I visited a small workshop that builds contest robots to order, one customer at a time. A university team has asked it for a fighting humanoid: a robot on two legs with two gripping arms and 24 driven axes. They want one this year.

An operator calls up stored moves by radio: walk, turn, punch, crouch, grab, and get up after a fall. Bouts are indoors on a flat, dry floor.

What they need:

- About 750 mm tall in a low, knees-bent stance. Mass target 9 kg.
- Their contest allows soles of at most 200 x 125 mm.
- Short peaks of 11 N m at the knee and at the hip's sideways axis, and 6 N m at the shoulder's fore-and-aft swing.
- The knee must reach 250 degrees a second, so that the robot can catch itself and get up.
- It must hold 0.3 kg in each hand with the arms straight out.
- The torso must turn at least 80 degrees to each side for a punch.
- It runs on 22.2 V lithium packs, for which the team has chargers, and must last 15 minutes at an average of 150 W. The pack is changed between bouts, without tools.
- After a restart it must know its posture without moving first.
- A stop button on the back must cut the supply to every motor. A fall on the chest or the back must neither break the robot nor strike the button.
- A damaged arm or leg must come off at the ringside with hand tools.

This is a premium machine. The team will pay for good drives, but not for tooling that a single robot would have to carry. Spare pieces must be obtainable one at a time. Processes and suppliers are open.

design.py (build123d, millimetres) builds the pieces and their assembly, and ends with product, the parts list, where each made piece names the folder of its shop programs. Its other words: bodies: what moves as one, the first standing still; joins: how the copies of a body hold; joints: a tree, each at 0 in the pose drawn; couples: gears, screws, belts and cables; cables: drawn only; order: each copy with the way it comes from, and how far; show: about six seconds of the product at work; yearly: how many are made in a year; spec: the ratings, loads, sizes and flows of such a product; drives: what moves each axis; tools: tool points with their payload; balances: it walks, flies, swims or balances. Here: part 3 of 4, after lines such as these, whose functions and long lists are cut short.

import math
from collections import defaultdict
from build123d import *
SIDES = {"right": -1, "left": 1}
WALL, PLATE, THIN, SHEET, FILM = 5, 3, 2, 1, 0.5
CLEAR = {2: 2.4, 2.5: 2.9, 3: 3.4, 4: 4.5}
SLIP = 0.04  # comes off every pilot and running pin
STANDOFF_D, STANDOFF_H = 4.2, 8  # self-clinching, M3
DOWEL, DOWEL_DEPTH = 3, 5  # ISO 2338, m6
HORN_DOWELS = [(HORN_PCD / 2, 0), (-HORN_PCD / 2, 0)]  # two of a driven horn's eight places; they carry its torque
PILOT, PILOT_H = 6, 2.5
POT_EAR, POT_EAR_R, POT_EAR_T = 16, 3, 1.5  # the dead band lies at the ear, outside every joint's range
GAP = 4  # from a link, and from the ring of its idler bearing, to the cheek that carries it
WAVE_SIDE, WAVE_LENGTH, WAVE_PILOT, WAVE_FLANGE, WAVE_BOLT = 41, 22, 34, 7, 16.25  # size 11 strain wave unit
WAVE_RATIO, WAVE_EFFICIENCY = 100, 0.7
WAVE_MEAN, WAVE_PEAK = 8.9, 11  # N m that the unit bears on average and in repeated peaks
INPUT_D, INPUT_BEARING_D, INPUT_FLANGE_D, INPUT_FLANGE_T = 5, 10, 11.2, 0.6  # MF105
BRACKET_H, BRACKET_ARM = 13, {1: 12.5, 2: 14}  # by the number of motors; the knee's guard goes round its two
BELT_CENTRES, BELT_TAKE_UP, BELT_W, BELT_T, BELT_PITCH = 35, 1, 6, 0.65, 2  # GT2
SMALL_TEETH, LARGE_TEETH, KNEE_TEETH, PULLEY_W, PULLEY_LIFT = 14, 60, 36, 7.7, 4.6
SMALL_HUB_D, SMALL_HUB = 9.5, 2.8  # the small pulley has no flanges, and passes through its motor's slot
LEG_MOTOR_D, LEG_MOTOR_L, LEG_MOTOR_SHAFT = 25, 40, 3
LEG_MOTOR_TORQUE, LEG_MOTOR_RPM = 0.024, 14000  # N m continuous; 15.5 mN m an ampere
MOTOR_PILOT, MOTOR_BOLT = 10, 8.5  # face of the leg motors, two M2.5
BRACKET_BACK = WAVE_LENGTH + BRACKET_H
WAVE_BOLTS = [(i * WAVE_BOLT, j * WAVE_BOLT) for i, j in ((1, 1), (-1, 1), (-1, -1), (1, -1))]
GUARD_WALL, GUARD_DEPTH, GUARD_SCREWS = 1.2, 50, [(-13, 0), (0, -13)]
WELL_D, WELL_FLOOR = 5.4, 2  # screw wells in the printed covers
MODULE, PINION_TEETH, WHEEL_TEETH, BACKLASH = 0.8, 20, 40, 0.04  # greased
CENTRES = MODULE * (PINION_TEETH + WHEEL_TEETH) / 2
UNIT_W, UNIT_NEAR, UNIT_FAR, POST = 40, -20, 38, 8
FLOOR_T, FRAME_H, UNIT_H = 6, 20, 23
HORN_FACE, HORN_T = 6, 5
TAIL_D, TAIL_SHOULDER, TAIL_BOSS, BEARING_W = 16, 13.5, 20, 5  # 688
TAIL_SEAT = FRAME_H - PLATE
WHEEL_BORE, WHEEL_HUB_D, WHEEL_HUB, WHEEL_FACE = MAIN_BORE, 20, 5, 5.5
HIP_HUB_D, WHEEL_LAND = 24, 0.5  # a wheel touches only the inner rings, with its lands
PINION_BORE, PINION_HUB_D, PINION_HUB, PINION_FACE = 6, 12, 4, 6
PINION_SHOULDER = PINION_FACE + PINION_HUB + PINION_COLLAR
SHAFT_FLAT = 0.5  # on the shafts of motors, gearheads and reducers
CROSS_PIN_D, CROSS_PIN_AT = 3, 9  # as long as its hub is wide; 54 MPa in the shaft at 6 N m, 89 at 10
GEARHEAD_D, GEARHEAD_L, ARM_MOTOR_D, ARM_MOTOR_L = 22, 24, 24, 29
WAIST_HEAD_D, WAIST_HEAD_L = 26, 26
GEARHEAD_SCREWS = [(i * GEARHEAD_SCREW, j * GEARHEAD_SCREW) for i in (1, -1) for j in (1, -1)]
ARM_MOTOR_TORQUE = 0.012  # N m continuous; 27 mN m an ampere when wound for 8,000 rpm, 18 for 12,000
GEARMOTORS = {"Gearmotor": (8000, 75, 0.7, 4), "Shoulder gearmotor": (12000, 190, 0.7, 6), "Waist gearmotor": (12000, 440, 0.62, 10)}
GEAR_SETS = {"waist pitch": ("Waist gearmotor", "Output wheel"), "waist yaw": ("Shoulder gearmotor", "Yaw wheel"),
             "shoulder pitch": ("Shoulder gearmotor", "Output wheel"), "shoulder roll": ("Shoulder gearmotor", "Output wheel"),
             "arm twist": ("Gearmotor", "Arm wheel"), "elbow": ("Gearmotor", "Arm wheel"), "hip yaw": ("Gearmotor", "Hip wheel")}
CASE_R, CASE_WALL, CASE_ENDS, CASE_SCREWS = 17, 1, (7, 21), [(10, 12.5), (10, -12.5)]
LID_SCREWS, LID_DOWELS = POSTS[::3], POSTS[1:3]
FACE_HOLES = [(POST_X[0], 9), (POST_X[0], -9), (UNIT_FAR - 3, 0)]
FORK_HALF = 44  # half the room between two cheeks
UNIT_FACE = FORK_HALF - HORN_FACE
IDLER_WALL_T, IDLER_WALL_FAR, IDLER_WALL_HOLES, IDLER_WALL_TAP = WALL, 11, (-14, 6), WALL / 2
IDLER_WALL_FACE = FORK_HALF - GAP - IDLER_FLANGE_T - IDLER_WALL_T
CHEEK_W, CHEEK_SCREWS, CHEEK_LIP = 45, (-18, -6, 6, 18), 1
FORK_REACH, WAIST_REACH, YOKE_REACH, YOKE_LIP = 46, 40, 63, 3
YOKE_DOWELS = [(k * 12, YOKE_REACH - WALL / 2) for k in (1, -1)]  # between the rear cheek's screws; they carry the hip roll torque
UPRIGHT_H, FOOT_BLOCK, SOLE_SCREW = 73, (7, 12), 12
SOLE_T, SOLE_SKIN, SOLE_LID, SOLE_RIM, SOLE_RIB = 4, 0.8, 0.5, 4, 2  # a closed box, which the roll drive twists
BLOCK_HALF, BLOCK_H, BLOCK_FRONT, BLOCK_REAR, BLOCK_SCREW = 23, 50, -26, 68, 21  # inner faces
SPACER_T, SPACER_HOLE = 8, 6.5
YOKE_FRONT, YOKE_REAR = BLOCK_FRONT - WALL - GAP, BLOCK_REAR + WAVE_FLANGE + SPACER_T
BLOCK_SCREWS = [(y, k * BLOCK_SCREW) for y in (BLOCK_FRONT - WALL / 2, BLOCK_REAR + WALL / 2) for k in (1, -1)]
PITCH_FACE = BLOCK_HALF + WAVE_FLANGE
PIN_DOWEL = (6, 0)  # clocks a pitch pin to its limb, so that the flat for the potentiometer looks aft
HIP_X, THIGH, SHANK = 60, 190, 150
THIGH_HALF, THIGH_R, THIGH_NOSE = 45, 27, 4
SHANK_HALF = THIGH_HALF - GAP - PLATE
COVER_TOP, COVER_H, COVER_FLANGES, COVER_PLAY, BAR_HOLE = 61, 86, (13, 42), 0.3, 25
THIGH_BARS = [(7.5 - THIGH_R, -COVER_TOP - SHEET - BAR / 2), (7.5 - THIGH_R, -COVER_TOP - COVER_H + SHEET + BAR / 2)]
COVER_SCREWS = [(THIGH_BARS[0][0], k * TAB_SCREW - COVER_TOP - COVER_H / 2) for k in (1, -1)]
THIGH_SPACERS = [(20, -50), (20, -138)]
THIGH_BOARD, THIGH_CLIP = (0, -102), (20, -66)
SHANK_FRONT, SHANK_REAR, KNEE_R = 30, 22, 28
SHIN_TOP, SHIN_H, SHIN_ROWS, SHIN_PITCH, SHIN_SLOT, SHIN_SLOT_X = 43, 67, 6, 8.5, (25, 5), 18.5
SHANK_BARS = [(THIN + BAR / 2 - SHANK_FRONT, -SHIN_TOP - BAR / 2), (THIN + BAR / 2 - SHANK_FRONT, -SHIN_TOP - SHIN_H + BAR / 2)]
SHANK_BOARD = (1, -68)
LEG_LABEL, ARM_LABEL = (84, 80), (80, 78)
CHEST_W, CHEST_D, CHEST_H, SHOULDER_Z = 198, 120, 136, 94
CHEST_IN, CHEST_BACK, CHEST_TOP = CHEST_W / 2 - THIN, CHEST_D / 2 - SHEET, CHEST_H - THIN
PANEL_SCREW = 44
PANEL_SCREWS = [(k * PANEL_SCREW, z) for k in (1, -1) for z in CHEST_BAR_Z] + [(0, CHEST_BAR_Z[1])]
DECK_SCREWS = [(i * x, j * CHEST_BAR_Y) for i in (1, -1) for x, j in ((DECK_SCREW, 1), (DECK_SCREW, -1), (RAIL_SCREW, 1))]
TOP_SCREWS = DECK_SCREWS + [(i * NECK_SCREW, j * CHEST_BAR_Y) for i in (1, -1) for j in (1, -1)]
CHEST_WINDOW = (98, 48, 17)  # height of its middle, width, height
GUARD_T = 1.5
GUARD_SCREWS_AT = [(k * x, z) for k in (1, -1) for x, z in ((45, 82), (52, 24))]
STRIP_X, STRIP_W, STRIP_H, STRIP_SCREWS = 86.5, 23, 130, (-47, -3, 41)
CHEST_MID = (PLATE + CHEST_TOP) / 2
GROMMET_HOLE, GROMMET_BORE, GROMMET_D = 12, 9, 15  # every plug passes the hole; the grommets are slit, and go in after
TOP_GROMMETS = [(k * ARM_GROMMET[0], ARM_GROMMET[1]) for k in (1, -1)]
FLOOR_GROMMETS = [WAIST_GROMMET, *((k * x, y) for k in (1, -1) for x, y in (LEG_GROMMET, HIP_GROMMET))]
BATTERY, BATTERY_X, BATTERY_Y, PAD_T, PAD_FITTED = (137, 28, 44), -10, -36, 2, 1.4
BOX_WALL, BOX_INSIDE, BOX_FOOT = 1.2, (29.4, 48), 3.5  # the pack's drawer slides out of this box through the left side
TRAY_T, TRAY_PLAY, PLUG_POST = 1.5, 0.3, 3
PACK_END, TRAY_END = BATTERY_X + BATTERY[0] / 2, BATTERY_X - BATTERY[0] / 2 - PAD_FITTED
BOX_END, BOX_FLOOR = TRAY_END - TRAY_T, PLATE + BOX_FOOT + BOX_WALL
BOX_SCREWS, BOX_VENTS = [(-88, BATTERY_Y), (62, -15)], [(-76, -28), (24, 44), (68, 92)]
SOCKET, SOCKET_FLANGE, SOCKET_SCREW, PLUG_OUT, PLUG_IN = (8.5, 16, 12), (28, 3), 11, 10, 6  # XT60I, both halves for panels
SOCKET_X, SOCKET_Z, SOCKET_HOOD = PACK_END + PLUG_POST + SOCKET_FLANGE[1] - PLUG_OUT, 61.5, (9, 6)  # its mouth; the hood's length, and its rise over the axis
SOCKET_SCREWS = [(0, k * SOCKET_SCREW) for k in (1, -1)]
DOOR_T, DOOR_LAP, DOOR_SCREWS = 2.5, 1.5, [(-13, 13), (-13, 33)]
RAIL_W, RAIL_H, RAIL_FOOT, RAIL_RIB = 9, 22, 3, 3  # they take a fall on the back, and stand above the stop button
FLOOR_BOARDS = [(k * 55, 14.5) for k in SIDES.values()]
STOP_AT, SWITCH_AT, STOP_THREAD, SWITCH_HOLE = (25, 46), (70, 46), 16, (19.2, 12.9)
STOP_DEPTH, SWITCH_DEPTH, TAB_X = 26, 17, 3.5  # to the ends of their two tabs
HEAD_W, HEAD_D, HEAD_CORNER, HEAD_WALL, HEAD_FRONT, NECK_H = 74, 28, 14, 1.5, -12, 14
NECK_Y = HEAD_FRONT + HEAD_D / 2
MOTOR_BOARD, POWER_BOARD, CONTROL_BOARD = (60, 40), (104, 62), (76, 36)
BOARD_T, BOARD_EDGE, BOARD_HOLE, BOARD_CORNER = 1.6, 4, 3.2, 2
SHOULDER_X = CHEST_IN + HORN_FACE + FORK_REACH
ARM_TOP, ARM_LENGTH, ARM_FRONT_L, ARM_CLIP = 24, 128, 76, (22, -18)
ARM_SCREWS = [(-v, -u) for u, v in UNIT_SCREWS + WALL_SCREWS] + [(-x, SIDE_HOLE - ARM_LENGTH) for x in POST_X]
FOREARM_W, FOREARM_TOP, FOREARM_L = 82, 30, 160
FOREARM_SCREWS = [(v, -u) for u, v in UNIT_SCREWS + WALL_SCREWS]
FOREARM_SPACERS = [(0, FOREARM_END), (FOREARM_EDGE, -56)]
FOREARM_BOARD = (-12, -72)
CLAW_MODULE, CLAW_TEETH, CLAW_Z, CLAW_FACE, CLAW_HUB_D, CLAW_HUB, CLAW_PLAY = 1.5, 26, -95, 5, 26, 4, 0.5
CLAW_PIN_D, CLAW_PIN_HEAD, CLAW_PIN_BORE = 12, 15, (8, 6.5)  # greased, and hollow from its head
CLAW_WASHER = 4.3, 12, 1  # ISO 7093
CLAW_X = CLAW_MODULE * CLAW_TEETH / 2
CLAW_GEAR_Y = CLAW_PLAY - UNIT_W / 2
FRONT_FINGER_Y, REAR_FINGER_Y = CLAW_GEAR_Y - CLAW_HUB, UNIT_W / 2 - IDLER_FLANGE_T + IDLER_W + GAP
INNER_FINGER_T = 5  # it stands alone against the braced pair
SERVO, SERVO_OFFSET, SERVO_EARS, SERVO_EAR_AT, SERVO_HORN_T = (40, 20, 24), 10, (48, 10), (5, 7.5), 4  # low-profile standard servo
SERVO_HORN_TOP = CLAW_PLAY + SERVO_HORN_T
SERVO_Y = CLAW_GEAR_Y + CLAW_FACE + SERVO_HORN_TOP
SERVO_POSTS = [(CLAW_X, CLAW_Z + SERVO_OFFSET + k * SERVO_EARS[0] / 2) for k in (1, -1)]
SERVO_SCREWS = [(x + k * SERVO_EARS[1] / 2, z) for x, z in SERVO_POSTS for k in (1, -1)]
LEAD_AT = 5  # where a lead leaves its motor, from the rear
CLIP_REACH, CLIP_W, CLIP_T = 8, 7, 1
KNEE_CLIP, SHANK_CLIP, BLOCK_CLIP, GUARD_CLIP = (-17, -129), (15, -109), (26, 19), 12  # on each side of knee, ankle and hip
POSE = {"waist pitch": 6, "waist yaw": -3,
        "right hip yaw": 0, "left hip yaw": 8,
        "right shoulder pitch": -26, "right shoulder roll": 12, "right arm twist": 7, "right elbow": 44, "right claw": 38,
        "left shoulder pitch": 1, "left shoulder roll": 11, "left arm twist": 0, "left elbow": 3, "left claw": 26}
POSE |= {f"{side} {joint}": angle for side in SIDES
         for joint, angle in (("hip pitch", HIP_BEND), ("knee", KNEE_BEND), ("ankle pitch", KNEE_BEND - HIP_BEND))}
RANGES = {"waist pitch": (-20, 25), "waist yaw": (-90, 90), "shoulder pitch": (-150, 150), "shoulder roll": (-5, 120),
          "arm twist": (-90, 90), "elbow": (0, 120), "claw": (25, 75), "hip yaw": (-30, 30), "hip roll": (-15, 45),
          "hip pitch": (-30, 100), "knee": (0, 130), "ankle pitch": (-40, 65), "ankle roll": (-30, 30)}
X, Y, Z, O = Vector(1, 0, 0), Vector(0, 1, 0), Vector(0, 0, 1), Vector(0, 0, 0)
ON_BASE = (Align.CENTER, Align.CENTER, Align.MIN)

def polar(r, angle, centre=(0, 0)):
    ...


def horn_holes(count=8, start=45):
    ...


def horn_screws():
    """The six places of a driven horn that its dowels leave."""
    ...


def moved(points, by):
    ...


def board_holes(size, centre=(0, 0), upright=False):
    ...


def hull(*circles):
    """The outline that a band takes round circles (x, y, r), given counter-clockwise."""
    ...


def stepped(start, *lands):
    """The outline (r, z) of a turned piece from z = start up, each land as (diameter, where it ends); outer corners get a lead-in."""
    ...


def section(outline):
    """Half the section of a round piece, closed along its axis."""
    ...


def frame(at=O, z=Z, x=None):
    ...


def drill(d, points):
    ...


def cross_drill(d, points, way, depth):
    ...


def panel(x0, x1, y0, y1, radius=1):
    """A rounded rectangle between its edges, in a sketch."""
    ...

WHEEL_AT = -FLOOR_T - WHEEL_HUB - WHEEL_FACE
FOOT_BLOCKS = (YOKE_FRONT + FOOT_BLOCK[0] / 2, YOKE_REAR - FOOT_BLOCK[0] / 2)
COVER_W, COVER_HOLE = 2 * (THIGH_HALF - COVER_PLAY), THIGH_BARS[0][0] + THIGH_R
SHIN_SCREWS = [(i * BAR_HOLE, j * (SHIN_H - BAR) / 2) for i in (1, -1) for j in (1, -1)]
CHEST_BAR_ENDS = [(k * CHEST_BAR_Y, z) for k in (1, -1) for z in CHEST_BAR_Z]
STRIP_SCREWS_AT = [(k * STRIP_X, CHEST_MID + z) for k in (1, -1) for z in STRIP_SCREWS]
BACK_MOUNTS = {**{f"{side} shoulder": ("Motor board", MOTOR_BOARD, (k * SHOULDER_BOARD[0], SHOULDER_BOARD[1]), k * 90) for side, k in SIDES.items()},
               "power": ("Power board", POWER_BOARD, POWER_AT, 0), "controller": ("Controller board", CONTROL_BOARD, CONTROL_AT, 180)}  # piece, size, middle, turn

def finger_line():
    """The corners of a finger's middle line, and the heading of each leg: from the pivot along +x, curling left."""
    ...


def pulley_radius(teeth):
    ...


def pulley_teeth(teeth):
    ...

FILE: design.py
def make_pulley(teeth):
    r = pulley_radius(teeth)
    with BuildPart() as pulley:
        extrude(pulley_teeth(teeth), PULLEY_W)
        with Locations((0, 0, 0.35), (0, 0, PULLEY_W - 0.35)):
            Cylinder(r + 1.5, 0.7)
        drill(INPUT_D, [(0, 0)])
        cross_drill(3, [(r + 1, 0, PULLEY_W / 2)], X, r + 1)
    return pulley.part


def make_small_pulley():
    with BuildPart() as pulley:
        extrude(pulley_teeth(SMALL_TEETH), PULLEY_W)
        with Locations((0, 0, -SMALL_HUB)):
            Cylinder(SMALL_HUB_D / 2, SMALL_HUB, align=ON_BASE)
        drill(LEG_MOTOR_SHAFT, [(0, 0)])
        cross_drill(2, [(SMALL_HUB_D / 2, 0, -SMALL_HUB / 2)], X, SMALL_HUB_D / 2)
    return pulley.part


def make_belt(teeth, motors):
    wheels = lambda grow: [(0, 0, pulley_radius(teeth) + grow), *((*polar(BELT_CENTRES, 90 * k), pulley_radius(SMALL_TEETH) + grow) for k in range(motors))]
    with BuildPart() as belt:
        extrude(hull(*wheels(BELT_T)), BELT_W, dir=Z)
        extrude(hull(*wheels(0)), BELT_W, dir=Z, mode=Mode.SUBTRACT)
    return belt.part


def make_servo():
    """Its top lies on z = 0, with the output at the origin."""
    length, width, height = SERVO
    with BuildPart() as case:
        with BuildSketch():
            panel(SERVO_OFFSET - length / 2, SERVO_OFFSET + length / 2, -width / 2, width / 2, 1.5)
        extrude(amount=-height)
        with BuildSketch(Plane.XY.offset(-SERVO_EAR_AT[0])):
            panel(SERVO_OFFSET - SERVO_EARS[0] / 2 - 3.5, SERVO_OFFSET + SERVO_EARS[0] / 2 + 3.5, 1 - width / 2, width / 2 - 1, 1.5)
        extrude(amount=SERVO_EAR_AT[0] - SERVO_EAR_AT[1])
        with Locations((SERVO_OFFSET, 0)), GridLocations(*SERVO_EARS, 2, 2):  # the standard 48 x 10 holes, with their eyelets in them
            Hole(CLEAR[3] / 2)
        cross_drill(6.1, [O], Z, 10)
    return case.part


def servo_spline():
    """The 25-tooth spline of standard servos."""
    return Face(Wire.make_polygon([polar(2.95 - 0.25 * (k % 2), k * 360 / 50) for k in range(50)]))


def make_servo_shaft():
    with BuildPart() as shaft:
        revolve(section(stepped(-9.9, (6, 0))), Axis.Z)
        extrude(servo_spline(), SERVO_HORN_T, dir=Z)
        cross_drill(3, [(0, 0, SERVO_HORN_T)], Z, 7)
    return shaft.part


def make_servo_horn():
    with BuildPart() as horn:
        revolve(section(stepped(CLAW_PLAY, (CLAW_HUB_D, SERVO_HORN_TOP), (CLAW_PIN_D - SLIP, SERVO_HORN_TOP + PILOT_H))), Axis.Z)
        extrude(servo_spline(), SERVO_HORN_T, dir=Z, mode=Mode.SUBTRACT)
        drill(CLEAR[3], [(0, 0)])
        drill(3, horn_holes(4, 0))
    return horn.part


def make_battery():
    with BuildPart() as pack:
        Box(*BATTERY, align=ON_BASE)
        fillet(pack.edges(), 2)
    return pack.part


def make_battery_socket():
    """Its flange lies on z = 0, and its mouth looks toward -z."""
    with BuildPart() as socket:
        Box(SOCKET[0], *SOCKET_FLANGE, align=ON_BASE)
        with Locations((0, 0, -BOX_WALL)):
            Box(*SOCKET, align=ON_BASE)
            Box(SOCKET[0] - 2, SOCKET[1] - 2, PLUG_IN, align=ON_BASE, mode=Mode.SUBTRACT)
        drill(2.5, SOCKET_SCREWS)
    return socket.part


def make_battery_plug():
    with BuildPart() as plug:
        Box(SOCKET[0] - 2 + SLIP, SOCKET[1] - 2, PLUG_IN, align=ON_BASE)
        with Locations((0, 0, -PLUG_OUT)):
            Box(*SOCKET[:2], PLUG_OUT, align=ON_BASE)
            Box(SOCKET[0], *SOCKET_FLANGE, align=ON_BASE)
        drill(2.5, SOCKET_SCREWS)
    return plug.part


def make_grommet(sheet):
    with BuildPart() as grommet:
        rim, waist = GROMMET_D / 2, GROMMET_HOLE / 2
        revolve(section([(rim - 1, -1.5), (rim, -0.5), (rim, 0), (waist, 0), (waist, sheet), (rim, sheet), (rim, sheet + 0.5), (rim - 1, sheet + 1.5)]), Axis.Z)
        drill(GROMMET_BORE, [(0, 0)])
    return grommet.part


def make_cable_clip(r):
    """A P-clip on z = 0, its screw at the origin, the cable along y."""
    with BuildPart() as clip:
        with BuildSketch(Plane.XZ):
            with Locations((-CLIP_W / 2, 0)):
                Rectangle(CLIP_REACH + CLIP_W / 2, 2 * CLIP_T, align=(Align.MIN, Align.MIN))
            with Locations((CLIP_REACH, r)):
                Circle(r)
                Circle(r - CLIP_T, mode=Mode.SUBTRACT)
        extrude(amount=CLIP_W / 2, both=True)
        drill(CLEAR[3], [(0, 0)])
    return clip.part


def make_stop_button():
    with BuildPart() as button:
        with Locations((-TAB_X, 0, -STOP_DEPTH), (TAB_X, 0, -STOP_DEPTH)):
            Box(0.8, 2.8, 6, align=ON_BASE)
        revolve(section([(7.5, 6 - STOP_DEPTH), (7.5, -8), (STOP_THREAD / 2, -8), (STOP_THREAD / 2, 0),
                         (9.5, 0), (9.5, 3), (5, 3), (5, 8), (12, 8), (12, 12), (9, 15), (4, 16)]), Axis.Z)
    return button.part


def make_main_switch():
    with BuildPart() as switch:
        Box(21, 15, 2, align=ON_BASE)
        with Locations((0, 0, 6 - SWITCH_DEPTH)):
            Box(19, 12.7, SWITCH_DEPTH - 6, align=ON_BASE)
        with Locations((-TAB_X, 0, -SWITCH_DEPTH), (TAB_X, 0, -SWITCH_DEPTH)):
            Box(0.8, 4.8, 6, align=ON_BASE)
        with BuildSketch(Plane.XZ):
            Polygon((-8.3, 2), (8.3, 2), (8.3, 5), (0, 3.1), (-8.3, 3.1), align=None)
        extrude(amount=5, both=True)
    return switch.part


# ================================================================ links, copies and the order in which they go together
PLACES, BODIES = defaultdict(list), defaultdict(list)
JOINS, JOINTS, COUPLES, DRIVES, TOOLS, GROUPS = [], [], [], [], [], []
LINKS, BOARDS, MOTORS, GEAR_CASES = {}, {}, {}, {}


def listed(vector):
    return [round(v, 4) for v in vector]


def point(place, at=O):
    return (place * Pos(at)).position


def aim(place, way):
    return point(place, way) - place.position


class Link:

    def __init__(self, name, place):
        self.name, self.place, LINKS[name], BODIES[name] = name, place, self, []

    def at(self, origin=O, z=Z, x=None):
        return self.place * frame(origin, z, x)

    def plate(self, middle, x, y, thickness):
        """Where a flat piece lies that may be turned over for the other side."""
        z = x.cross(y)
        return self.at(middle - z * (thickness / 2), z, x)

    def hinge(self, name, at, axis, limits=None, angle=0):
        JOINTS.append({"name": name, "type": "hinge", "on": self.name, "moves": name, "at": listed(point(self.place, at)), "axis": listed(aim(self.place, axis))})
        if limits:
            JOINTS[-1]["range"] = [v - angle for v in limits]
        link = Link(name, self.place * Pos(at) * Location(O, axis, angle))
        link.parent, link.axis = self, aim(self.place, axis)
        return link

    def axis_to(self, side, joint, at, axis):
        name = f"{side} {joint}".strip()
        return self.hinge(name, at, axis, RANGES[joint], POSE.get(name, 0))

    def rotor(self, name, place, axis):
        """A shaft that turns on this link, at place, counted about a joint's axis."""
        own = self.place.inverse()
        return self.hinge(name, point(own, place.position), aim(own, axis))


class Build:
    """Steps that put one group together; each piece comes in along its own z unless a side is given."""

    def __init__(self, name):
        self.name, self.steps = name, []

    def together(self, parts, way, travel):
        names = []
        for link, piece, place in parts:
            PLACES[piece].append(place)
            names.append(f"{piece}-{len(PLACES[piece])}")
            BODIES[link.name].append(names[-1])
        self.steps.append({"put": names} | ({"from": listed(way), "travel": travel} if self.steps else {}))
        return names

    def put(self, link, piece, place, way=None, travel=60):
        return self.together([(link, piece, place)], way or aim(place, Z), travel)[0]

    def many(self, link, piece, place, points, z=0, side=Z, travel=45):
        """Copies at points (x, y) of a face, which lies at z in place and looks toward side."""
        return self.together([(link, piece, place * frame((*p, z), side)) for p in points], aim(place, side), travel)

    def screws(self, link, piece, origin, u, v, points, out):
        return self.together([(link, piece, link.at(origin + u * a + v * b, out)) for a, b in points], aim(link.place, out), 45)

    def take(self, group, way, travel=80):
        GROUPS.append({"group": group.name, "steps": group.steps})
        self.steps.append({"put": [f"@{group.name}"]} | ({"from": listed(way), "travel": travel} if self.steps else {}))


def join(how, first, *others):
    JOINS.extend([first, other, how] for other in others)


def horn_angle(place, driven, key):
    """How far a horn stands turned in its drive, so that its dowels lie along key of the driven link."""
    way = aim(place.inverse() * driven.place, key)
    return (math.degrees(math.atan2(way.Y, way.X)) + 90) % 180 - 90


def dowels(build, link, wall, place, points, start, length, side=Z):
    """Dowels pressed into a wall; they begin at start along z of place, and stand toward side."""
    join("press", wall, *build.many(link, f"Dowel {DOWEL}x{length}", place, points, start, side))


def bearing(build, kind, housing, shaft, place, wall, way=None):
    outer, inner = build.together([(housing, f"{kind} outer ring", place), (shaft, f"{kind} inner ring", place)], way or aim(place, Z), 30)
    join("press", wall, outer)
    return inner


def potentiometer(build, housing, shaft, place, turned, piece="Potentiometer"):
    """place is on the wall, with the ear toward -x; turned is the same, with x toward the shaft's flat. Gives the rotor."""
    _, rotor = build.together([(housing, piece, place), (shaft, f"{piece} rotor", turned)], aim(place, Z), 60)
    build.many(housing, "Screw M2x4", place, [(-POT_EAR, 0)], POT_EAR_T)
    return rotor


def idler(build, housing, shaft, place, wall, piece, at):
    """The far bearing of a joint, its potentiometer, and the hub or pin that runs in them, at at; place is on the wall's face.

    The journal is pressed home to its collar on the bench, against a sleeve under the inner ring. A link only goes on its pilot, and comes off again without a press.
    """
    ring, turned = bearing(build, "Idler", housing, shaft, place, wall), frame(place.position, aim(place, Z), aim(at, X))
    if piece == "Idler hub":
        journal, rotor = build.put(shaft, piece, at, aim(at, -Z)), potentiometer(build, housing, shaft, place, turned)
    else:
        rotor, journal = potentiometer(build, housing, shaft, place, turned, "Pitch potentiometer"), build.put(shaft, piece, at, aim(at, -Z))
        dowels(build, shaft, journal, at, [PIN_DOWEL], DOWEL_DEPTH, 8, -Z)
    join("press", journal, ring, rotor)


def limb_board(build, name, link, at, inward, bus_side, wall):
    """A motor board that stands upright on the inside of a limb's plate."""
    mount_board(build, name, link, "Motor board", MOTOR_BOARD, link.at(at, inward, bus_side.cross(inward)), wall)


def mount_board(build, name, link, piece, size, place, wall):
    """A board on four standoffs; place is on the far face of the wall."""
    join("press", wall, *build.many(link, "Standoff", place, board_holes(size)))
    build.steps[-1]["from"] = listed(aim(place, -Z))
    build.put(link, piece, place * Pos(0, 0, STANDOFF_H))
    build.many(link, "Screw M3x6", place, board_holes(size), STANDOFF_H + BOARD_T)
    BOARDS[name] = link, place * Pos(0, 0, STANDOFF_H + BOARD_T)


def cable_clip(build, link, at, out, toward, wall, piece="Cable clip"):
    """A wall too thin for a thread has a nut behind it."""
    place = link.at(at, out, toward)
    build.put(link, piece, place)
    build.put(link, "Screw M3x5" if wall >= PLATE else "Screw M3x8", place * Pos(0, 0, 2 * CLIP_T))
    if wall < PLATE:
        build.put(link, "Nut M3", place * frame(-Z * wall, -Z))


class GearUnit:
    """Gearmotor, spur stage and output shaft of one joint; key is the way of the driven link in which the horn's dowels lie."""

    def __init__(self, joint, housing, place, key):
        self.joint, self.housing, self.place = joint, housing, place
        self.driven = joint if housing is joint.parent else joint.parent
        self.gearmotor, self.wheel_piece = next(pieces for name, pieces in GEAR_SETS.items() if joint.name.endswith(name))
        self.yaw, self.waist = joint.name.endswith("yaw"), joint.name == "waist pitch"  # a yaw unit has no idler, and two heavier bearings
        self.angle = horn_angle(place, self.driven, key)
        self.horn = place * Rot(0, 0, self.angle)
        self.face = place * Pos(CENTRES, 0, -UNIT_H)
        self.rotor = housing.rotor(f"{joint.name} pinion", self.face, joint.axis)
        self.turned = self.face * Rot(0, 0, -self.angle * WHEEL_TEETH / PINION_TEETH % (360 / PINION_TEETH) - 180 / PINION_TEETH)
        self.base = self.turned * Pos(0, 0, UNIT_H - FLOOR_T - PINION_SHOULDER)

    def output(self, build, floor):
        inward = aim(self.place, -Z)
        kind, shaft, pin, length = (("Hip bearing", "Hip shaft", "Hip spring pin", HIP_HUB_D) if self.yaw else ("Main bearing", "Output shaft", "Spring pin", WHEEL_HUB_D))
        inner = bearing(build, kind, self.housing, self.driven, self.place * Pos(0, 0, -FLOOR_T), floor, inward)
        outboard = bearing(build, "Tail bearing", self.housing, self.rotor, self.place * Pos(CENTRES, 0, -FLOOR_T), floor, inward)
        self.shaft = build.put(self.driven, shaft, self.horn)
        dowels(build, self.driven, self.shaft, self.horn, HORN_DOWELS, HORN_FACE - DOWEL_DEPTH, 8)
        self.wheel = build.put(self.driven, self.wheel_piece, self.horn * Pos(0, 0, WHEEL_AT), inward)
        end = -Y if self.angle > 0 else Y  # the end of the cross hole that faces a window
        pin = build.put(self.driven, pin, self.horn * frame(-end * (length / 2) - Z * CROSS_PIN_AT, end), travel=45)
        self.pinion = build.put(self.rotor, "Pinion", self.base, inward)
        join("press", self.shaft, inner, pin)
        join("press", self.wheel, pin)
        join("press", self.pinion, outboard)

    def motor(self, build, lid):
        inner = bearing(build, "Hip bearing" if self.yaw else "Tail bearing", self.housing, self.driven, self.place * Pos(0, 0, -TAIL_SEAT - BEARING_W), lid)
        parts = build.together([(self.housing, self.gearmotor, self.face), (self.rotor, f"{self.gearmotor} shaft", self.turned)], aim(self.face, -Z), 80)
        build.many(self.housing, "Sunk screw M3x8", self.face, GEARHEAD_SCREWS, PLATE)
        join("press", self.shaft, inner)
        spur, (rpm, head, efficiency, peak) = WHEEL_TEETH / PINION_TEETH, GEARMOTORS[self.gearmotor]
        COUPLES.append({"follows": self.rotor.name, "drive": self.joint.name, "ratio": spur * (-1 if self.housing is self.joint.parent else 1),
                        "between": [self.pinion, self.wheel]})
        DRIVES.append({"joint": self.joint.name, "by": parts, "rated": round(ARM_MOTOR_TORQUE * head * spur * efficiency, 2), "peak": peak,
                       "speed": round(6 * rpm / head / spur), "brake": False})
        self.tail = (WAIST_HEAD_L if self.waist else GEARHEAD_L) + ARM_MOTOR_L - LEAD_AT
        MOTORS[self.joint.name] = self.housing, self.face * Pos(0, 0, -self.tail), ARM_MOTOR_D

    def case(self, build, ear=0):
        build.put(self.rotor, "Set screw M2.5x3", self.base * frame((PINION_BORE / 2 - SHAFT_FLAT + 3, 0, PINION_FACE + PINION_HUB / 2), X), travel=30)
        back = self.place * frame((0, 0, -UNIT_H), -Z)
        join("press", self.shaft, potentiometer(build, self.housing, self.driven, back * Rot(0, 0, ear), self.horn * frame((0, 0, -UNIT_H), -Z)))
        build.put(self.housing, "Waist case" if self.waist else "Gear case", back)
        GEAR_CASES[self.joint.name] = self.housing, back, self.tail
        build.many(self.housing, "Screw M2.5x5", back, CASE_SCREWS, WELL_FLOOR)

    def framed(self):
        """The whole unit in a frame of its own."""
        build, top = Build(f"{self.joint.name} unit"), Build(f"{self.joint.name} lid")
        body = build.put(self.housing, "Yaw frame" if self.yaw else "Gear frame", self.place)
        dowels(build, self.housing, body, self.place, LID_DOWELS, DOWEL_DEPTH - FRAME_H, 8, -Z)
        self.output(build, body)
        self.motor(top, top.put(self.housing, "Yaw lid" if self.yaw else "Gear lid", self.place))
        build.take(top, aim(self.place, -Z), 40)
        build.many(self.housing, "Sunk screw M2.5x8", self.place, LID_SCREWS, -UNIT_H, -Z, 65)
        self.case(build)
        return build

    def idler_wall(self):
        """The wall at the motor's end, with its bearing and hub, as a group."""
        build = Build(f"{self.joint.name} idler wall")
        place = self.place * frame(-Z * (UNIT_FACE + IDLER_WALL_FACE), -Z)
        wall = build.put(self.housing, "Idler wall", place)
        ring = bearing(build, "Idler", self.housing, self.driven, place * Pos(0, 0, IDLER_WALL_T), wall)
        join("press", build.put(self.driven, "Idler hub", self.horn * Pos(0, 0, -UNIT_FACE - FORK_HALF), aim(place, Z)), ring)
        return build


def leg_drive(build, joint, housing, place, wall_t, key):
    """Motor, belt and strain wave gear on a wall. The knee has two motors behind the bracket; elsewhere one lies beside the reducer."""
    knee = joint.name.endswith("knee")
    driven, teeth = joint if housing is joint.parent else joint.parent, KNEE_TEETH if knee else LARGE_TEETH
    inward, horn = aim(place, -Z), place * Rot(0, 0, horn_angle(place, driven, key))
    wave = housing.rotor(f"{joint.name} input", place, joint.axis)
    _, cup, plug = build.together([(housing, "Reducer housing", place), (driven, "Flexspline", horn), (wave, "Wave generator", place * Rot(0, 0, 180))], inward, 70)
    COUPLES.append({"follows": wave.name, "drive": joint.name, "ratio": WAVE_RATIO * (-1 if housing is joint.parent else 1), "between": [plug, cup], "unit": True})
    face = place * (Pos(0, 0, -BRACKET_BACK) if knee else frame((0, 0, PLATE - BRACKET_BACK), -Z))

    def pulley_and_belt():
        """The belt hangs slack on the large pulley until the motors come."""
        at = face * Rot(0, 0, 180) * Pos(0, 0, PULLEY_LIFT)
        pulley = build.put(wave, "Knee pulley" if knee else "Large pulley", at, inward)
        build.put(wave, "Set screw M3x6", at * frame((INPUT_D / 2 - SHAFT_FLAT + 6, 0, PULLEY_W / 2), X), travel=30)
        belt = build.put(housing, "Knee belt" if knee else "Belt", face * Pos(0, 0, PULLEY_LIFT + (PULLEY_W - BELT_W) / 2))
        build.steps[-1] = {"put": [belt], "in_place": "wound"}
        return pulley, belt

    if knee:
        large, belt = pulley_and_belt()
        build.put(housing, "Knee frame", place * Pos(0, 0, -WAVE_LENGTH), inward)
    # The bearing is pressed into the bracket on the bench, by its outer ring, home to its flange. Its inner ring slides onto the input shaft
    # by hand, and is bonded there with a medium-strength retaining compound, which lets go for service
    bench = Build(f"{joint.name} bracket")
    bracket = bench.put(housing, "Knee bracket" if knee else "Motor bracket", place * Pos(0, 0, -BRACKET_BACK))
    join("glue", plug, bearing(bench, "Input bearing", housing, wave, place * frame((0, 0, -BRACKET_BACK), -Z), bracket))
    build.take(bench, inward, 60)
    build.many(housing, "Cap screw M3x35", place, WAVE_BOLTS, wall_t)
    if not knee:
        large, belt = pulley_and_belt()
    for k in range(1 + knee):  # each motor pushes its pulley through the slot into the belt, slides out, and is screwed tight
        at, name = face * Rot(0, 0, 90 * k) * Pos(BELT_CENTRES, 0, 0), f"{joint.name} motor{' 2' * k}"
        group, rotor = Build(name), housing.rotor(name, at, joint.axis)
        parts = group.together([(housing, "Leg motor", at), (rotor, "Leg motor rotor", at)], aim(at, -Z), 70)
        small = group.put(rotor, "Small pulley", at * Pos(0, 0, PULLEY_LIFT))
        group.put(rotor, "Set screw M2x3", at * frame((LEG_MOTOR_SHAFT / 2 - SHAFT_FLAT + 3, 0, PULLEY_LIFT - SMALL_HUB / 2), X), travel=30)
        build.take(group, aim(at, -Z), 70)
        build.many(housing, "Screw M2.5x6", at, [(0, MOTOR_BOLT), (0, -MOTOR_BOLT)], PLATE)
        COUPLES.append({"follows": rotor.name, "drive": wave.name, "between": [small, large], "belt": belt})
        MOTORS[joint.name + " 2" * k] = housing, at * Pos(0, 0, LEAD_AT - LEG_MOTOR_L), LEG_MOTOR_D
        if k == 0:
            ratio = WAVE_RATIO * teeth / SMALL_TEETH
            rated = min(WAVE_MEAN, (1 + knee) * LEG_MOTOR_TORQUE * ratio * WAVE_EFFICIENCY)
            DRIVES.append({"joint": joint.name, "by": parts, "rated": round(rated, 1), "peak": WAVE_PEAK, "speed": round(6 * LEG_MOTOR_RPM / ratio), "brake": False})
    if knee:
        back = place * frame((0, 0, -WAVE_LENGTH - 0.2), -Z) * Rot(0, 0, -90)
        build.put(housing, "Knee guard", back, travel=90)
        build.many(housing, "Screw M2.5x5", back, GUARD_SCREWS, BRACKET_H - 0.2 + WELL_FLOOR, travel=60)


def cheek_place(link, centre, out, up):
    return link.at(centre, out, up.cross(out))


def horn_cheek(build, link, piece, place, screw="Screw M3x8", screws=horn_holes(4)):
    """A cheek on a horn or an idler hub; its inner face is on z = 0 of place."""
    build.put(link, piece, place)
    build.many(link, screw, place, screws, PLATE)


def cheek_screws(build, link, place, height, under=0):
    build.many(link, "Screw M3x8", place, [(x, height) for x in CHEEK_SCREWS], PLATE + under)


def fork_on_horn(build, link, piece, centre, up, across, dowelled=None):
    """The base of a fork, screwed to the horn above it; centre is on the base's underside. dowelled is the place of a cheek whose dowels it gets on the bench."""
    place = link.at(centre, up, across.cross(up))
    if dowelled is None:
        build.put(link, piece, place, aim(place, -Z))
    else:
        base = Build(f"{link.name} base")
        dowels(base, link, base.put(link, piece, place), dowelled, YOKE_DOWELS, -DOWEL_DEPTH, 8)
        build.take(base, aim(place, -Z), 60)
    build.many(link, "Screw M3x10", place, horn_holes(4), 0, -Z)


def cross_block(name, link, pitch, roll, out, up, pin, half):
    """The block in which a pitch and a roll axis cross, as a group; up is the side that its motors lie on, and half the way to the limb's plates."""
    build, rear, front, inner = (Build(f"{name} {part}") for part in ("block", "rear wall", "front wall", "inner plate"))
    other = lambda joint: joint.parent if joint is link else joint
    world = lambda way: aim(link.place, way)
    build.put(link, "Block outer plate", link.plate(out * (BLOCK_HALF + PLATE / 2), Y, up, PLATE))
    cable_clip(build, link, out * (BLOCK_HALF + PLATE) + Y * BLOCK_CLIP[0] + up * BLOCK_CLIP[1], out, Y, PLATE, "Lead clip")
    leg_drive(build, pitch, link, link.at(out * BLOCK_HALF, out, up), PLATE, Y)
    rear.put(link, "Block rear wall", link.at(Y * BLOCK_REAR, Y, up.cross(Y)))
    leg_drive(rear, roll, link, link.at(Y * BLOCK_REAR, Y, up), WALL, X)
    wall = front.put(link, "Block front wall", link.at(Y * (BLOCK_FRONT - WALL), Y, up.cross(Y)))
    idler(front, link, other(roll), link.at(Y * (YOKE_FRONT + GAP + PLATE), Y, up), wall, "Idler hub", frame(point(link.place, Y * YOKE_FRONT), world(Y), aim(other(roll).place, X)))
    wall = inner.put(link, "Block inner plate", link.plate(-out * (BLOCK_HALF + PLATE / 2), Y, up, PLATE))
    idler(inner, link, other(pitch), link.at(-out * (BLOCK_HALF + PLATE), -out, Y), wall, pin, frame(point(link.place, -out * half), world(out), aim(other(pitch).place, Y)))
    build.take(rear, world(Y), 90)
    build.take(front, world(-Y), 40)
    build.screws(link, "Screw M3x8", out * (BLOCK_HALF + PLATE), Y, up, BLOCK_SCREWS, out)
    build.take(inner, world(-out), 40)
    build.screws(link, "Screw M3x8", -out * (BLOCK_HALF + PLATE), Y, up, BLOCK_SCREWS, -out)
    return build


def stand_on_flange(build, link, piece, place, dowel):
    """A horn spacer or hip horn has its dowels pressed in on the bench, to a depth stop, and slides with them onto a reducer's flange."""
    bench = Build(f"{link.name} {piece.lower()}")
    dowels(bench, link, bench.put(link, piece, place), place, HORN_DOWELS, -DOWEL_DEPTH, dowel)
    build.take(bench, aim(place, Z), 60)


def roll_horn(build, link, piece, up):
    """The rear cheek of a yoke or foot, on the roll drive's flange."""
    stand_on_flange(build, link, "Horn spacer", link.at(Y * (YOKE_REAR - SPACER_T), Y), 16)
    place = cheek_place(link, Y * YOKE_REAR, Y, up)
    horn_cheek(build, link, piece, place, "Screw M3x16")
    return place

def leg(side, k, pelvis):
    """One leg below its yoke; k is 1 on the left. Gives its group, the yaw link and the place of the rear cheek."""
    out = X * k
    yoke = pelvis.axis_to(side, "hip yaw", out * HIP_X, Z * k)
    hip = yoke.axis_to(side, "hip roll", O, -Y * k)
    thigh = hip.axis_to(side, "hip pitch", O, -X)
    shank = thigh.axis_to(side, "knee", -Z * THIGH, X)
    ankle = shank.axis_to(side, "ankle pitch", -Z * SHANK, -X)
    foot = ankle.axis_to(side, "ankle roll", O, -Y * k)

    # ankle block in its foot
    lower = cross_block(f"{side} ankle", ankle, ankle, foot, out, -Z, "Ankle pin", SHANK_HALF)
    rear, front = roll_horn(lower, foot, "Heel upright", -Z), cheek_place(foot, Y * YOKE_FRONT, -Y, -Z)
    sole, under, row = Build(f"{side} sole"), foot.at(-Z * (UPRIGHT_H + SOLE_LID + SOLE_T), Z, out), UPRIGHT_H - FOOT_BLOCK[1] / 2
    plate = sole.put(foot, "Sole", under)
    join("glue", plate, sole.put(foot, "Sole lid", under * Pos(0, 0, SOLE_T)))
    sole.many(foot, "Foot block", under, [(0, k * y) for y in FOOT_BLOCKS], SOLE_T + SOLE_LID)
    sole.many(foot, "Sunk screw M3x10", under, [(i * SOLE_SCREW, k * y) for i in (1, -1) for y in FOOT_BLOCKS], 0, -Z)
    join("glue", plate, sole.put(foot, "Sole pad", under * Pos(0, 0, -SHEET), aim(under, -Z)))
    lower.take(sole, aim(under, -Z), 40)
    cheek_screws(lower, foot, rear, row)
    horn_cheek(lower, foot, "Foot upright", front, "Screw M3x6", horn_holes())
    lower.put(foot, "Toe plate", front * Pos(0, row, PLATE))
    cheek_screws(lower, foot, front, row, SHEET)
    stand_on_flange(lower, shank, "Horn spacer", shank.at(out * PITCH_FACE - Z * SHANK, out), 16)

    # shank, built on its outer plate
    build, inward = Build(f"{side} shank"), aim(shank.place, -out)
    plate = build.put(shank, "Shank outer plate", shank.plate(out * (SHANK_HALF + PLATE / 2), Y, Z, PLATE))
    limb_board(build, f"{side} knee", shank, Vector(k * (SHANK_HALF + PLATE), *SHANK_BOARD), -out, Y, plate)
    cable_clip(build, shank, Vector(k * SHANK_HALF, *SHANK_CLIP), -out, Y, PLATE, "Lead clip")
    leg_drive(build, shank, shank, shank.at(out * SHANK_HALF, out, (-Y * k - Z).normalized()), PLATE, Y)
    build.take(lower, inward, 120)
    build.screws(shank, "Screw M3x16", out * (SHANK_HALF + PLATE) - Z * SHANK, Y, Z, horn_holes(4), out)
    shin, place = Build(f"{side} shin"), shank.at(Y * (THIN - SHANK_FRONT) - Z * (SHIN_TOP + SHIN_H / 2), -Y)
    shin.put(shank, "Shin plate", place)
    shin.together([(shank, "Shank bar", shank.at(Y * y + Z * z)) for y, z in SHANK_BARS], aim(place, -Z), 30)
    shin.many(shank, "Screw M3x8", place, SHIN_SCREWS, THIN)
    build.take(shin, inward, 120)
    build.screws(shank, "Screw M3x8", out * (SHANK_HALF + PLATE), Y, Z, SHANK_BARS, out)
    inner = Build(f"{side} shank inner plate")
    plate = inner.put(shank, "Shank inner plate", shank.plate(-out * (SHANK_HALF + PLATE / 2), Y, Z, PLATE))
    limb_board(inner, f"{side} ankle", shank, Vector(-k * (SHANK_HALF + PLATE), *SHANK_BOARD), out, Y, plate)
    idler(inner, shank, thigh, shank.at(-out * SHANK_HALF, out, -Z), plate, "Idler hub", thigh.at(-out * THIGH_HALF - Z * THIGH, out, Y))
    build.take(inner, inward, 60)
    build.put(shank, "Screw M4x8", shank.at(-out * (SHANK_HALF + PLATE) - Z * SHANK, -out))
    build.screws(shank, "Screw M3x8", -out * (SHANK_HALF + PLATE), Y, Z, SHANK_BARS, -out)

    # thigh, with the hip block at its top
    upper = cross_block(f"{side} hip", hip, thigh, hip, out, Z, "Hip pin", THIGH_HALF)
    stand_on_flange(upper, thigh, "Hip horn", thigh.at(out * PITCH_FACE, out), 22)
    rear = roll_horn(upper, yoke, "Yoke rear cheek", Z)
    whole, inner, inward = Build(f"{side} leg"), Build(f"{side} thigh inner plate"), aim(thigh.place, -out)
    outside = out * (THIGH_HALF + PLATE)
    plate = whole.put(thigh, "Thigh outer plate", thigh.plate(out * (THIGH_HALF + PLATE / 2), Y, Z, PLATE))
    dowels(whole, thigh, plate, thigh.at(outside - Z * THIGH, -out), HORN_DOWELS, 0, 8)
    limb_board(whole, f"{side} hip", thigh, outside + Vector(0, *THIGH_BOARD), -out, Y, plate)
    cable_clip(whole, thigh, Vector(k * THIGH_HALF, *THIGH_CLIP), -out, Y, PLATE, "Lead clip")
    whole.take(build, inward, 140)
    whole.screws(thigh, "Screw M3x8", outside - Z * THIGH, Y, Z, horn_holes(4), out)
    whole.take(upper, inward, 120)
    whole.screws(thigh, "Screw M3x25", outside, Y, Z, horn_holes(4), out)
    cover, place = Build(f"{side} thigh cover"), thigh.at(-Y * THIGH_R - Z * (COVER_TOP + COVER_H / 2), Y, -X)
    sheet = cover.put(thigh, "Thigh cover", place)
    for way in (X, -X):
        join("press", sheet, *cover.screws(thigh, "Clinch nut", way * (THIGH_HALF - SHEET), Y, Z, COVER_SCREWS, -way))
    cover.together([(thigh, "Thigh bar", thigh.at(Y * y + Z * z, Y)) for y, z in THIGH_BARS], aim(place, Z), 30)
    for way in (Y, -Y):
        cover.together([(thigh, "Screw M3x6", place * frame(X * x + way * (COVER_H / 2) + Z * COVER_HOLE, way)) for x in (BAR_HOLE, -BAR_HOLE)], aim(place, way), 30)
    join("glue", sheet, cover.put(thigh, "Leg label", place * frame(O, -Z)))
    whole.take(cover, aim(thigh.place, -Y), 80)
    whole.together([(thigh, "Thigh spacer", thigh.at(out * THIGH_HALF + Y * y + Z * z, -out)) for y, z in THIGH_SPACERS], inward, 140)
    whole.screws(thigh, "Screw M3x8", outside, Y, Z, THIGH_BARS + THIGH_SPACERS, out)
    whole.screws(thigh, "Screw M3x6", outside, Y, Z, COVER_SCREWS, out)
    inner.put(thigh, "Thigh inner plate", thigh.plate(-out * (THIGH_HALF + PLATE / 2), Y, Z, PLATE))
    for at in (THIGH_CLIP, KNEE_CLIP):
        cable_clip(inner, thigh, Vector(-k * THIGH_HALF, *at), out, Y, PLATE)
    whole.take(inner, inward, 60)
    whole.screws(thigh, "Screw M3x6", -outside - Z * THIGH, Y, Z, horn_holes(4), -out)
    whole.put(thigh, "Screw M4x8", thigh.at(-outside, -out))
    whole.screws(thigh, "Screw M3x8", -outside, Y, Z, THIGH_BARS + THIGH_SPACERS, -out)
    whole.screws(thigh, "Screw M3x6", -outside, Y, Z, COVER_SCREWS, -out)
    return whole, yoke, rear


def forearm(side, k, fork):
    """Elbow drive, claw drive and inner finger between two plates, and the outer finger astride them, as a group."""
    out = X * k
    link = fork.axis_to(side, "elbow", -Z * FORK_REACH, -X)
    outer = link.axis_to(side, "claw", out * CLAW_X + Z * CLAW_Z, -Y * k)
    inner = link.hinge(f"{side} inner finger", -out * CLAW_X + Z * CLAW_Z, Y * k, RANGES["claw"], POSE[outer.name])
    build, ahead, half = Build(f"{side} forearm"), aim(link.place, -Y), UNIT_W / 2
    back = build.put(link, "Forearm back", link.plate(Y * (half + THIN / 2), out, Z, THIN))
    limb_board(build, f"{side} elbow", link, out * FOREARM_BOARD[0] + Y * (half + THIN) + Z * FOREARM_BOARD[1], -Y, out, back)
    finger_ring = bearing(build, "Idler", link, outer, link.at(out * CLAW_X + Y * half + Z * CLAW_Z, -Y), back)
    unit = GearUnit(link, link, link.at(out * UNIT_FACE, out, -Z), Y)
    build.take(unit.framed(), ahead, 60)
    build.take(unit.idler_wall(), ahead, 60)
    build.screws(link, "Forearm spacer", Y * half, out, Z, FOREARM_SPACERS, -Y)
    build.together([(link, "Servo post", link.plate(out * x + Y * half + Z * z, X, -Y, WALL)) for x, z in SERVO_POSTS], ahead, 45)
    build.screws(link, "Screw M3x8", Y * (half + THIN), out, Z, FOREARM_SCREWS + FOREARM_SPACERS + SERVO_SCREWS, Y)
    join("press", build.put(outer, "Idler hub", outer.at(Y * REAR_FINGER_Y, -Y), -ahead), finger_ring)
    spline = outer.at(Y * SERVO_Y, -Y, Z)
    parts = build.together([(link, "Claw servo", link.at(out * CLAW_X + Y * SERVO_Y + Z * CLAW_Z, -Y, Z)), (outer, "Servo shaft", spline)], ahead, 60)
    # A third of the servo's stall torque; its own current limit is set to 2 N m, for the claw's gears
    DRIVES.append({"joint": outer.name, "by": parts, "rated": 1, "peak": 2, "speed": 400, "brake": False})
    build.screws(link, "Screw M3x8", Y * (SERVO_Y + SERVO_EAR_AT[0]), out, Z, SERVO_SCREWS, -Y)
    build.put(outer, "Servo horn", spline)
    build.put(outer, "Screw M3x8", spline * Pos(0, 0, SERVO_HORN_TOP + PILOT_H))
    driver = build.put(outer, "Claw gear", outer.at(Y * (CLAW_GEAR_Y + CLAW_FACE), -Y, Z))

    front = Build(f"{side} forearm front")
    plate = front.put(link, f"{side.capitalize()} forearm front", link.at(-Y * half, -Y))
    jaw = Build(f"{side} inner finger")
    jaw.put(inner, "Inner finger", inner.plate(Y * (CLAW_GEAR_Y + CLAW_FACE + CLAW_HUB + INNER_FINGER_T / 2), -Z, out, INNER_FINGER_T))
    place = inner.at(Y * CLAW_GEAR_Y, Y, X)  # a quarter turn from its mate: half a tooth on
    follower = jaw.put(inner, "Claw gear", place, ahead)
    jaw.many(inner, "Sunk screw M3x12", place, horn_holes(4, 0), 0, -Z)
    pivot = link.at(-out * CLAW_X - Y * half + Z * CLAW_Z, Y)
    front.take(jaw, -ahead, 30)
    front.put(link, "Claw pin", pivot)
    front.put(link, "Claw washer", pivot * frame(-Z * PLATE, -Z))
    front.put(link, "Screw M4x8", pivot * frame(-Z * (PLATE + CLAW_WASHER[2]), -Z))
    COUPLES.append({"follows": inner.name, "drive": outer.name, "ratio": 1, "between": [follower, driver]})
    build.take(front, ahead, 40)
    build.screws(link, "Sunk screw M3x8", -Y * (half + PLATE), out, Z, FOREARM_SCREWS + FOREARM_SPACERS, -Y)
    join("glue", plate, build.put(link, "Arm label", link.at(-Y * (half + PLATE) + Z * (FOREARM_TOP - 1 - ARM_LABEL[1] / 2), -Y)))

    bends = finger_line()[0][1:3]
    hook = build.put(outer, "Outer finger", outer.plate(Y * (FRONT_FINGER_Y - THIN / 2), -Z, -out, THIN), ahead)
    build.screws(outer, "Screw M3x14", Y * (FRONT_FINGER_Y - THIN), X, Z, horn_holes(4, 0), -Y)
    rear = Build(f"{side} rear finger")
    rear.put(outer, "Outer finger", outer.plate(Y * (REAR_FINGER_Y + THIN / 2), -Z, -out, THIN))
    rear.screws(outer, "Finger spacer", Y * REAR_FINGER_Y, -Z, -out, bends, -Y)
    rear.screws(outer, "Screw M3x8", Y * (REAR_FINGER_Y + THIN), -Z, -out, bends, Y)
    build.take(rear, -ahead, 70)
    build.screws(outer, "Screw M3x5", Y * (REAR_FINGER_Y + THIN), X, Z, horn_holes(4, 0), Y)
    build.screws(outer, "Screw M3x8", Y * (FRONT_FINGER_Y - THIN), -Z, -out, bends, -Y)
    TOOLS.append({"on": hook, "at": listed(point(link.place, Z * (CLAW_Z - 110))), "payload_kg": 0.3})
    return build


def close_fork(build, link, drive_side, centre, up):
    """Screws the cheek on the drive's side to the base, then puts the other on its idler hub."""
    cheek_screws(build, link, cheek_place(link, centre + drive_side * FORK_HALF, drive_side, up), FORK_REACH - WALL / 2)
    place = cheek_place(link, centre - drive_side * FORK_HALF, -drive_side, up)
    horn_cheek(build, link, "Fork cheek", place, "Screw M3x6")
    cheek_screws(build, link, place, FORK_REACH - WALL / 2)


def arm(side, k, chest):
    """One arm from its shoulder fork down. Gives its group and the fork's link."""
    out = X * k
    shoulder = chest.axis_to(side, "shoulder pitch", out * SHOULDER_X + Z * SHOULDER_Z, -X)
    upper = shoulder.axis_to(side, "shoulder roll", O, -Y * k)
    fork = upper.axis_to(side, "arm twist", -Z * (ARM_LENGTH + HORN_FACE), Z * k)
    build, inward, half = Build(f"{side} arm"), aim(upper.place, -out), UNIT_W / 2
    build.put(upper, "Arm side", upper.plate(out * (half + THIN / 2), Y, Z, THIN))
    cable_clip(build, upper, Vector(k * (half + THIN), *ARM_CLIP), out, -Y, THIN)
    roll = GearUnit(upper, upper, upper.at(-Y * UNIT_FACE, -Y, -Z), Z)
    for group in (roll.framed(), roll.idler_wall(), GearUnit(fork, upper, upper.at(-Z * ARM_LENGTH, -Z, -Y), Y).framed()):
        build.take(group, inward, 60)
    build.screws(upper, "Screw M3x8", out * (half + THIN), Y, Z, ARM_SCREWS, out)
    build.put(upper, "Arm side", upper.plate(-out * (half + THIN / 2), Y, Z, THIN), inward)
    build.screws(upper, "Screw M3x8", -out * (half + THIN), Y, Z, ARM_SCREWS, -out)
    build.put(upper, "Arm front", roll.place)
    build.many(upper, "Screw M3x8", roll.place, FACE_HOLES, THIN)
    fork_on_horn(build, fork, "Fork base", -Z * WALL, Z, X)
    lower = forearm(side, k, fork)
    horn_cheek(lower, fork, "Fork cheek", cheek_place(fork, out * FORK_HALF - Z * FORK_REACH, out, Z))
    build.take(lower, aim(fork.place, out), 120)
    close_fork(build, fork, out, -Z * FORK_REACH, Z)
    horn_cheek(build, shoulder, "Fork cheek", cheek_place(shoulder, -Y * FORK_HALF, -Y, -out), screws=horn_screws())
    return build, shoulder


def torso(waist):
    """The chest with everything in and on it, and the base of the waist fork under it."""
    chest = waist.axis_to("", "waist yaw", Z * (WAIST_REACH + HORN_FACE - PLATE), Z)
    build, up, here = Build("torso"), aim(chest.place, Z), chest.place
    floor = build.put(chest, "Chest floor", here)
    for side, at in zip(SIDES, FLOOR_BOARDS):
        mount_board(build, f"{side} waist", chest, "Motor board", MOTOR_BOARD, chest.at((*at, 0), Z, -X), floor)
    join("snap", floor, *build.many(chest, "Floor grommet", here, FLOOR_GROMMETS))
    yaw = GearUnit(chest, chest, chest.at(Z * PLATE, -Z, Y), Y)
    build.take(yaw.framed(), up, 40)
    build.many(chest, "Screw M3x8", yaw.place, FACE_HOLES, PLATE)
    fork_on_horn(build, waist, "Fork base", Z * (WAIST_REACH - WALL), Z, X)
    build.together([(chest, "Chest bar", chest.at((0, y, z))) for y, z in CHEST_BAR_ENDS[::2]], up, 100)
    build.many(chest, "Screw M3x8", here, DECK_SCREWS, 0, -Z)
    box, socket_at = Build("battery box"), chest.at((SOCKET_X - BOX_WALL, BATTERY_Y, SOCKET_Z), -X, Z)
    box.put(chest, "Battery box", here)
    socket = box.put(chest, "Battery socket", socket_at, travel=150)
    box.many(chest, "Screw M2.5x5", socket_at, SOCKET_SCREWS, -BOX_WALL, -Z, 60)
    build.take(box, up, 100)
    build.many(chest, "Screw M3x6", here, BOX_SCREWS, PLATE + BOX_FOOT, travel=100)

    arms = []
    for side, k in SIDES.items():
        limb, shoulder = arm(side, k, chest)
        wall, out = Build(f"{side} chest side"), X * k
        sheet = wall.put(chest, "Chest side", chest.plate(out * (CHEST_IN + THIN / 2), Y, Z, THIN))
        if k > 0:
            join("press", sheet, *wall.screws(chest, "Clinch nut", out * CHEST_IN, Y, Z, DOOR_SCREWS, -out))
        unit = GearUnit(shoulder, chest, chest.at(out * CHEST_IN + Z * SHOULDER_Z, out, -Z), Z)
        wall.take(unit.framed(), aim(here, -out), 40)
        wall.many(chest, "Screw M3x8", unit.place, FACE_HOLES, THIN)
        build.take(wall, aim(here, out), 100)
        if k < 0:
            build.together([(chest, "Chest bar", chest.at((0, y, z))) for y, z in CHEST_BAR_ENDS[1::2]], up, 40)
        build.screws(chest, "Screw M3x8", out * (CHEST_IN + THIN), Y, Z, CHEST_BAR_ENDS, out)
        fork_on_horn(build, shoulder, "Fork base", -out * (FORK_REACH - WALL), -out, Y)
        arms.append((out, limb, shoulder))

    back, outside = Build("chest back"), chest.at(Y * (CHEST_D / 2), -Y)
    sheet = back.put(chest, "Chest back", outside)
    for name, (piece, size, at, turn) in BACK_MOUNTS.items():
        mount_board(back, name, chest, piece, size, outside * Pos(*at) * Rot(0, 0, turn), sheet)
    join("snap", sheet, back.put(chest, "Main switch", outside * frame((*SWITCH_AT, 0), -Z)))
    back.put(chest, "Stop button", outside * frame((*STOP_AT, 0), -Z))
    back.put(chest, "Stop nut", outside * Pos(*STOP_AT, SHEET))
    build.take(back, aim(here, Y), 60)
    build.together([(chest, "Back rail", chest.at((k * PANEL_SCREW, CHEST_D / 2, 0), -X, Z)) for k in (1, -1)], aim(here, Y), 40)
    build.many(chest, "Screw M3x10", outside, PANEL_SCREWS[:4], -RAIL_FOOT, -Z)
    build.many(chest, "Screw M3x6", outside, PANEL_SCREWS[4:], 0, -Z)

    top, place = Build("chest top"), chest.at(Z * CHEST_TOP)
    sheet = top.put(chest, "Chest top", place)
    join("snap", sheet, *top.many(chest, "Top grommet", place, TOP_GROMMETS))
    top.put(chest, "Neck", chest.at((0, NECK_Y, CHEST_H)))
    top.put(chest, "Head", chest.at((0, HEAD_FRONT, CHEST_H + NECK_H + HEAD_W / 2), -Y), up)
    top.many(chest, "Screw M3x20", place, moved(horn_holes(4), (0, NECK_Y)), 0, -Z)
    build.take(top, up, 40)
    build.many(chest, "Screw M3x6", place, TOP_SCREWS, THIN)

    front, place = Build("chest front"), chest.at(-Y * CHEST_BACK, -Y)
    join("glue", front.put(chest, "Chest front", place), front.put(chest, "Window cover", place * Pos(0, CHEST_WINDOW[0], -THIN), aim(place, -Z)))
    front.put(chest, "Chest guard", place * Pos(0, 0, SHEET))
    front.many(chest, "Side guard", place, [(k * STRIP_X, CHEST_MID) for k in (1, -1)], SHEET)
    front.many(chest, "Screw M2x5", place, GUARD_SCREWS_AT + STRIP_SCREWS_AT, SHEET + GUARD_T)
    front.many(chest, "Nut M2", place, GUARD_SCREWS_AT + STRIP_SCREWS_AT, 0, -Z)
    build.take(front, aim(here, -Y), 40)
    build.many(chest, "Screw M3x6", place, PANEL_SCREWS, SHEET)

    # The pack goes in and out in its drawer, without tools, and is charged in it
    drawer, hatch, plug_at = Build("battery drawer"), chest.at(X * (CHEST_IN + THIN), X, Y), socket_at * Pos(0, 0, -BOX_WALL)
    door, pad_at = drawer.put(chest, "Battery door", here), chest.at((TRAY_END, BATTERY_Y, BOX_FLOOR + TRAY_T + BATTERY[2] / 2), X, Z)
    join("glue", door, drawer.put(chest, "Battery end pad", pad_at, aim(here, -Y)))
    drawer.put(chest, "Battery", chest.at((BATTERY_X, BATTERY_Y, BOX_FLOOR + TRAY_T)), aim(here, -Y))
    join("press", socket, drawer.put(chest, "Battery plug", plug_at, up, 30))
    drawer.many(chest, "Screw M2.5x6", plug_at, SOCKET_SCREWS, SOCKET_X - PACK_END, travel=150)
    build.take(drawer, aim(here, X), 200)
    build.many(chest, "Thumb screw", hatch, DOOR_SCREWS, DOOR_T)
    return build, arms
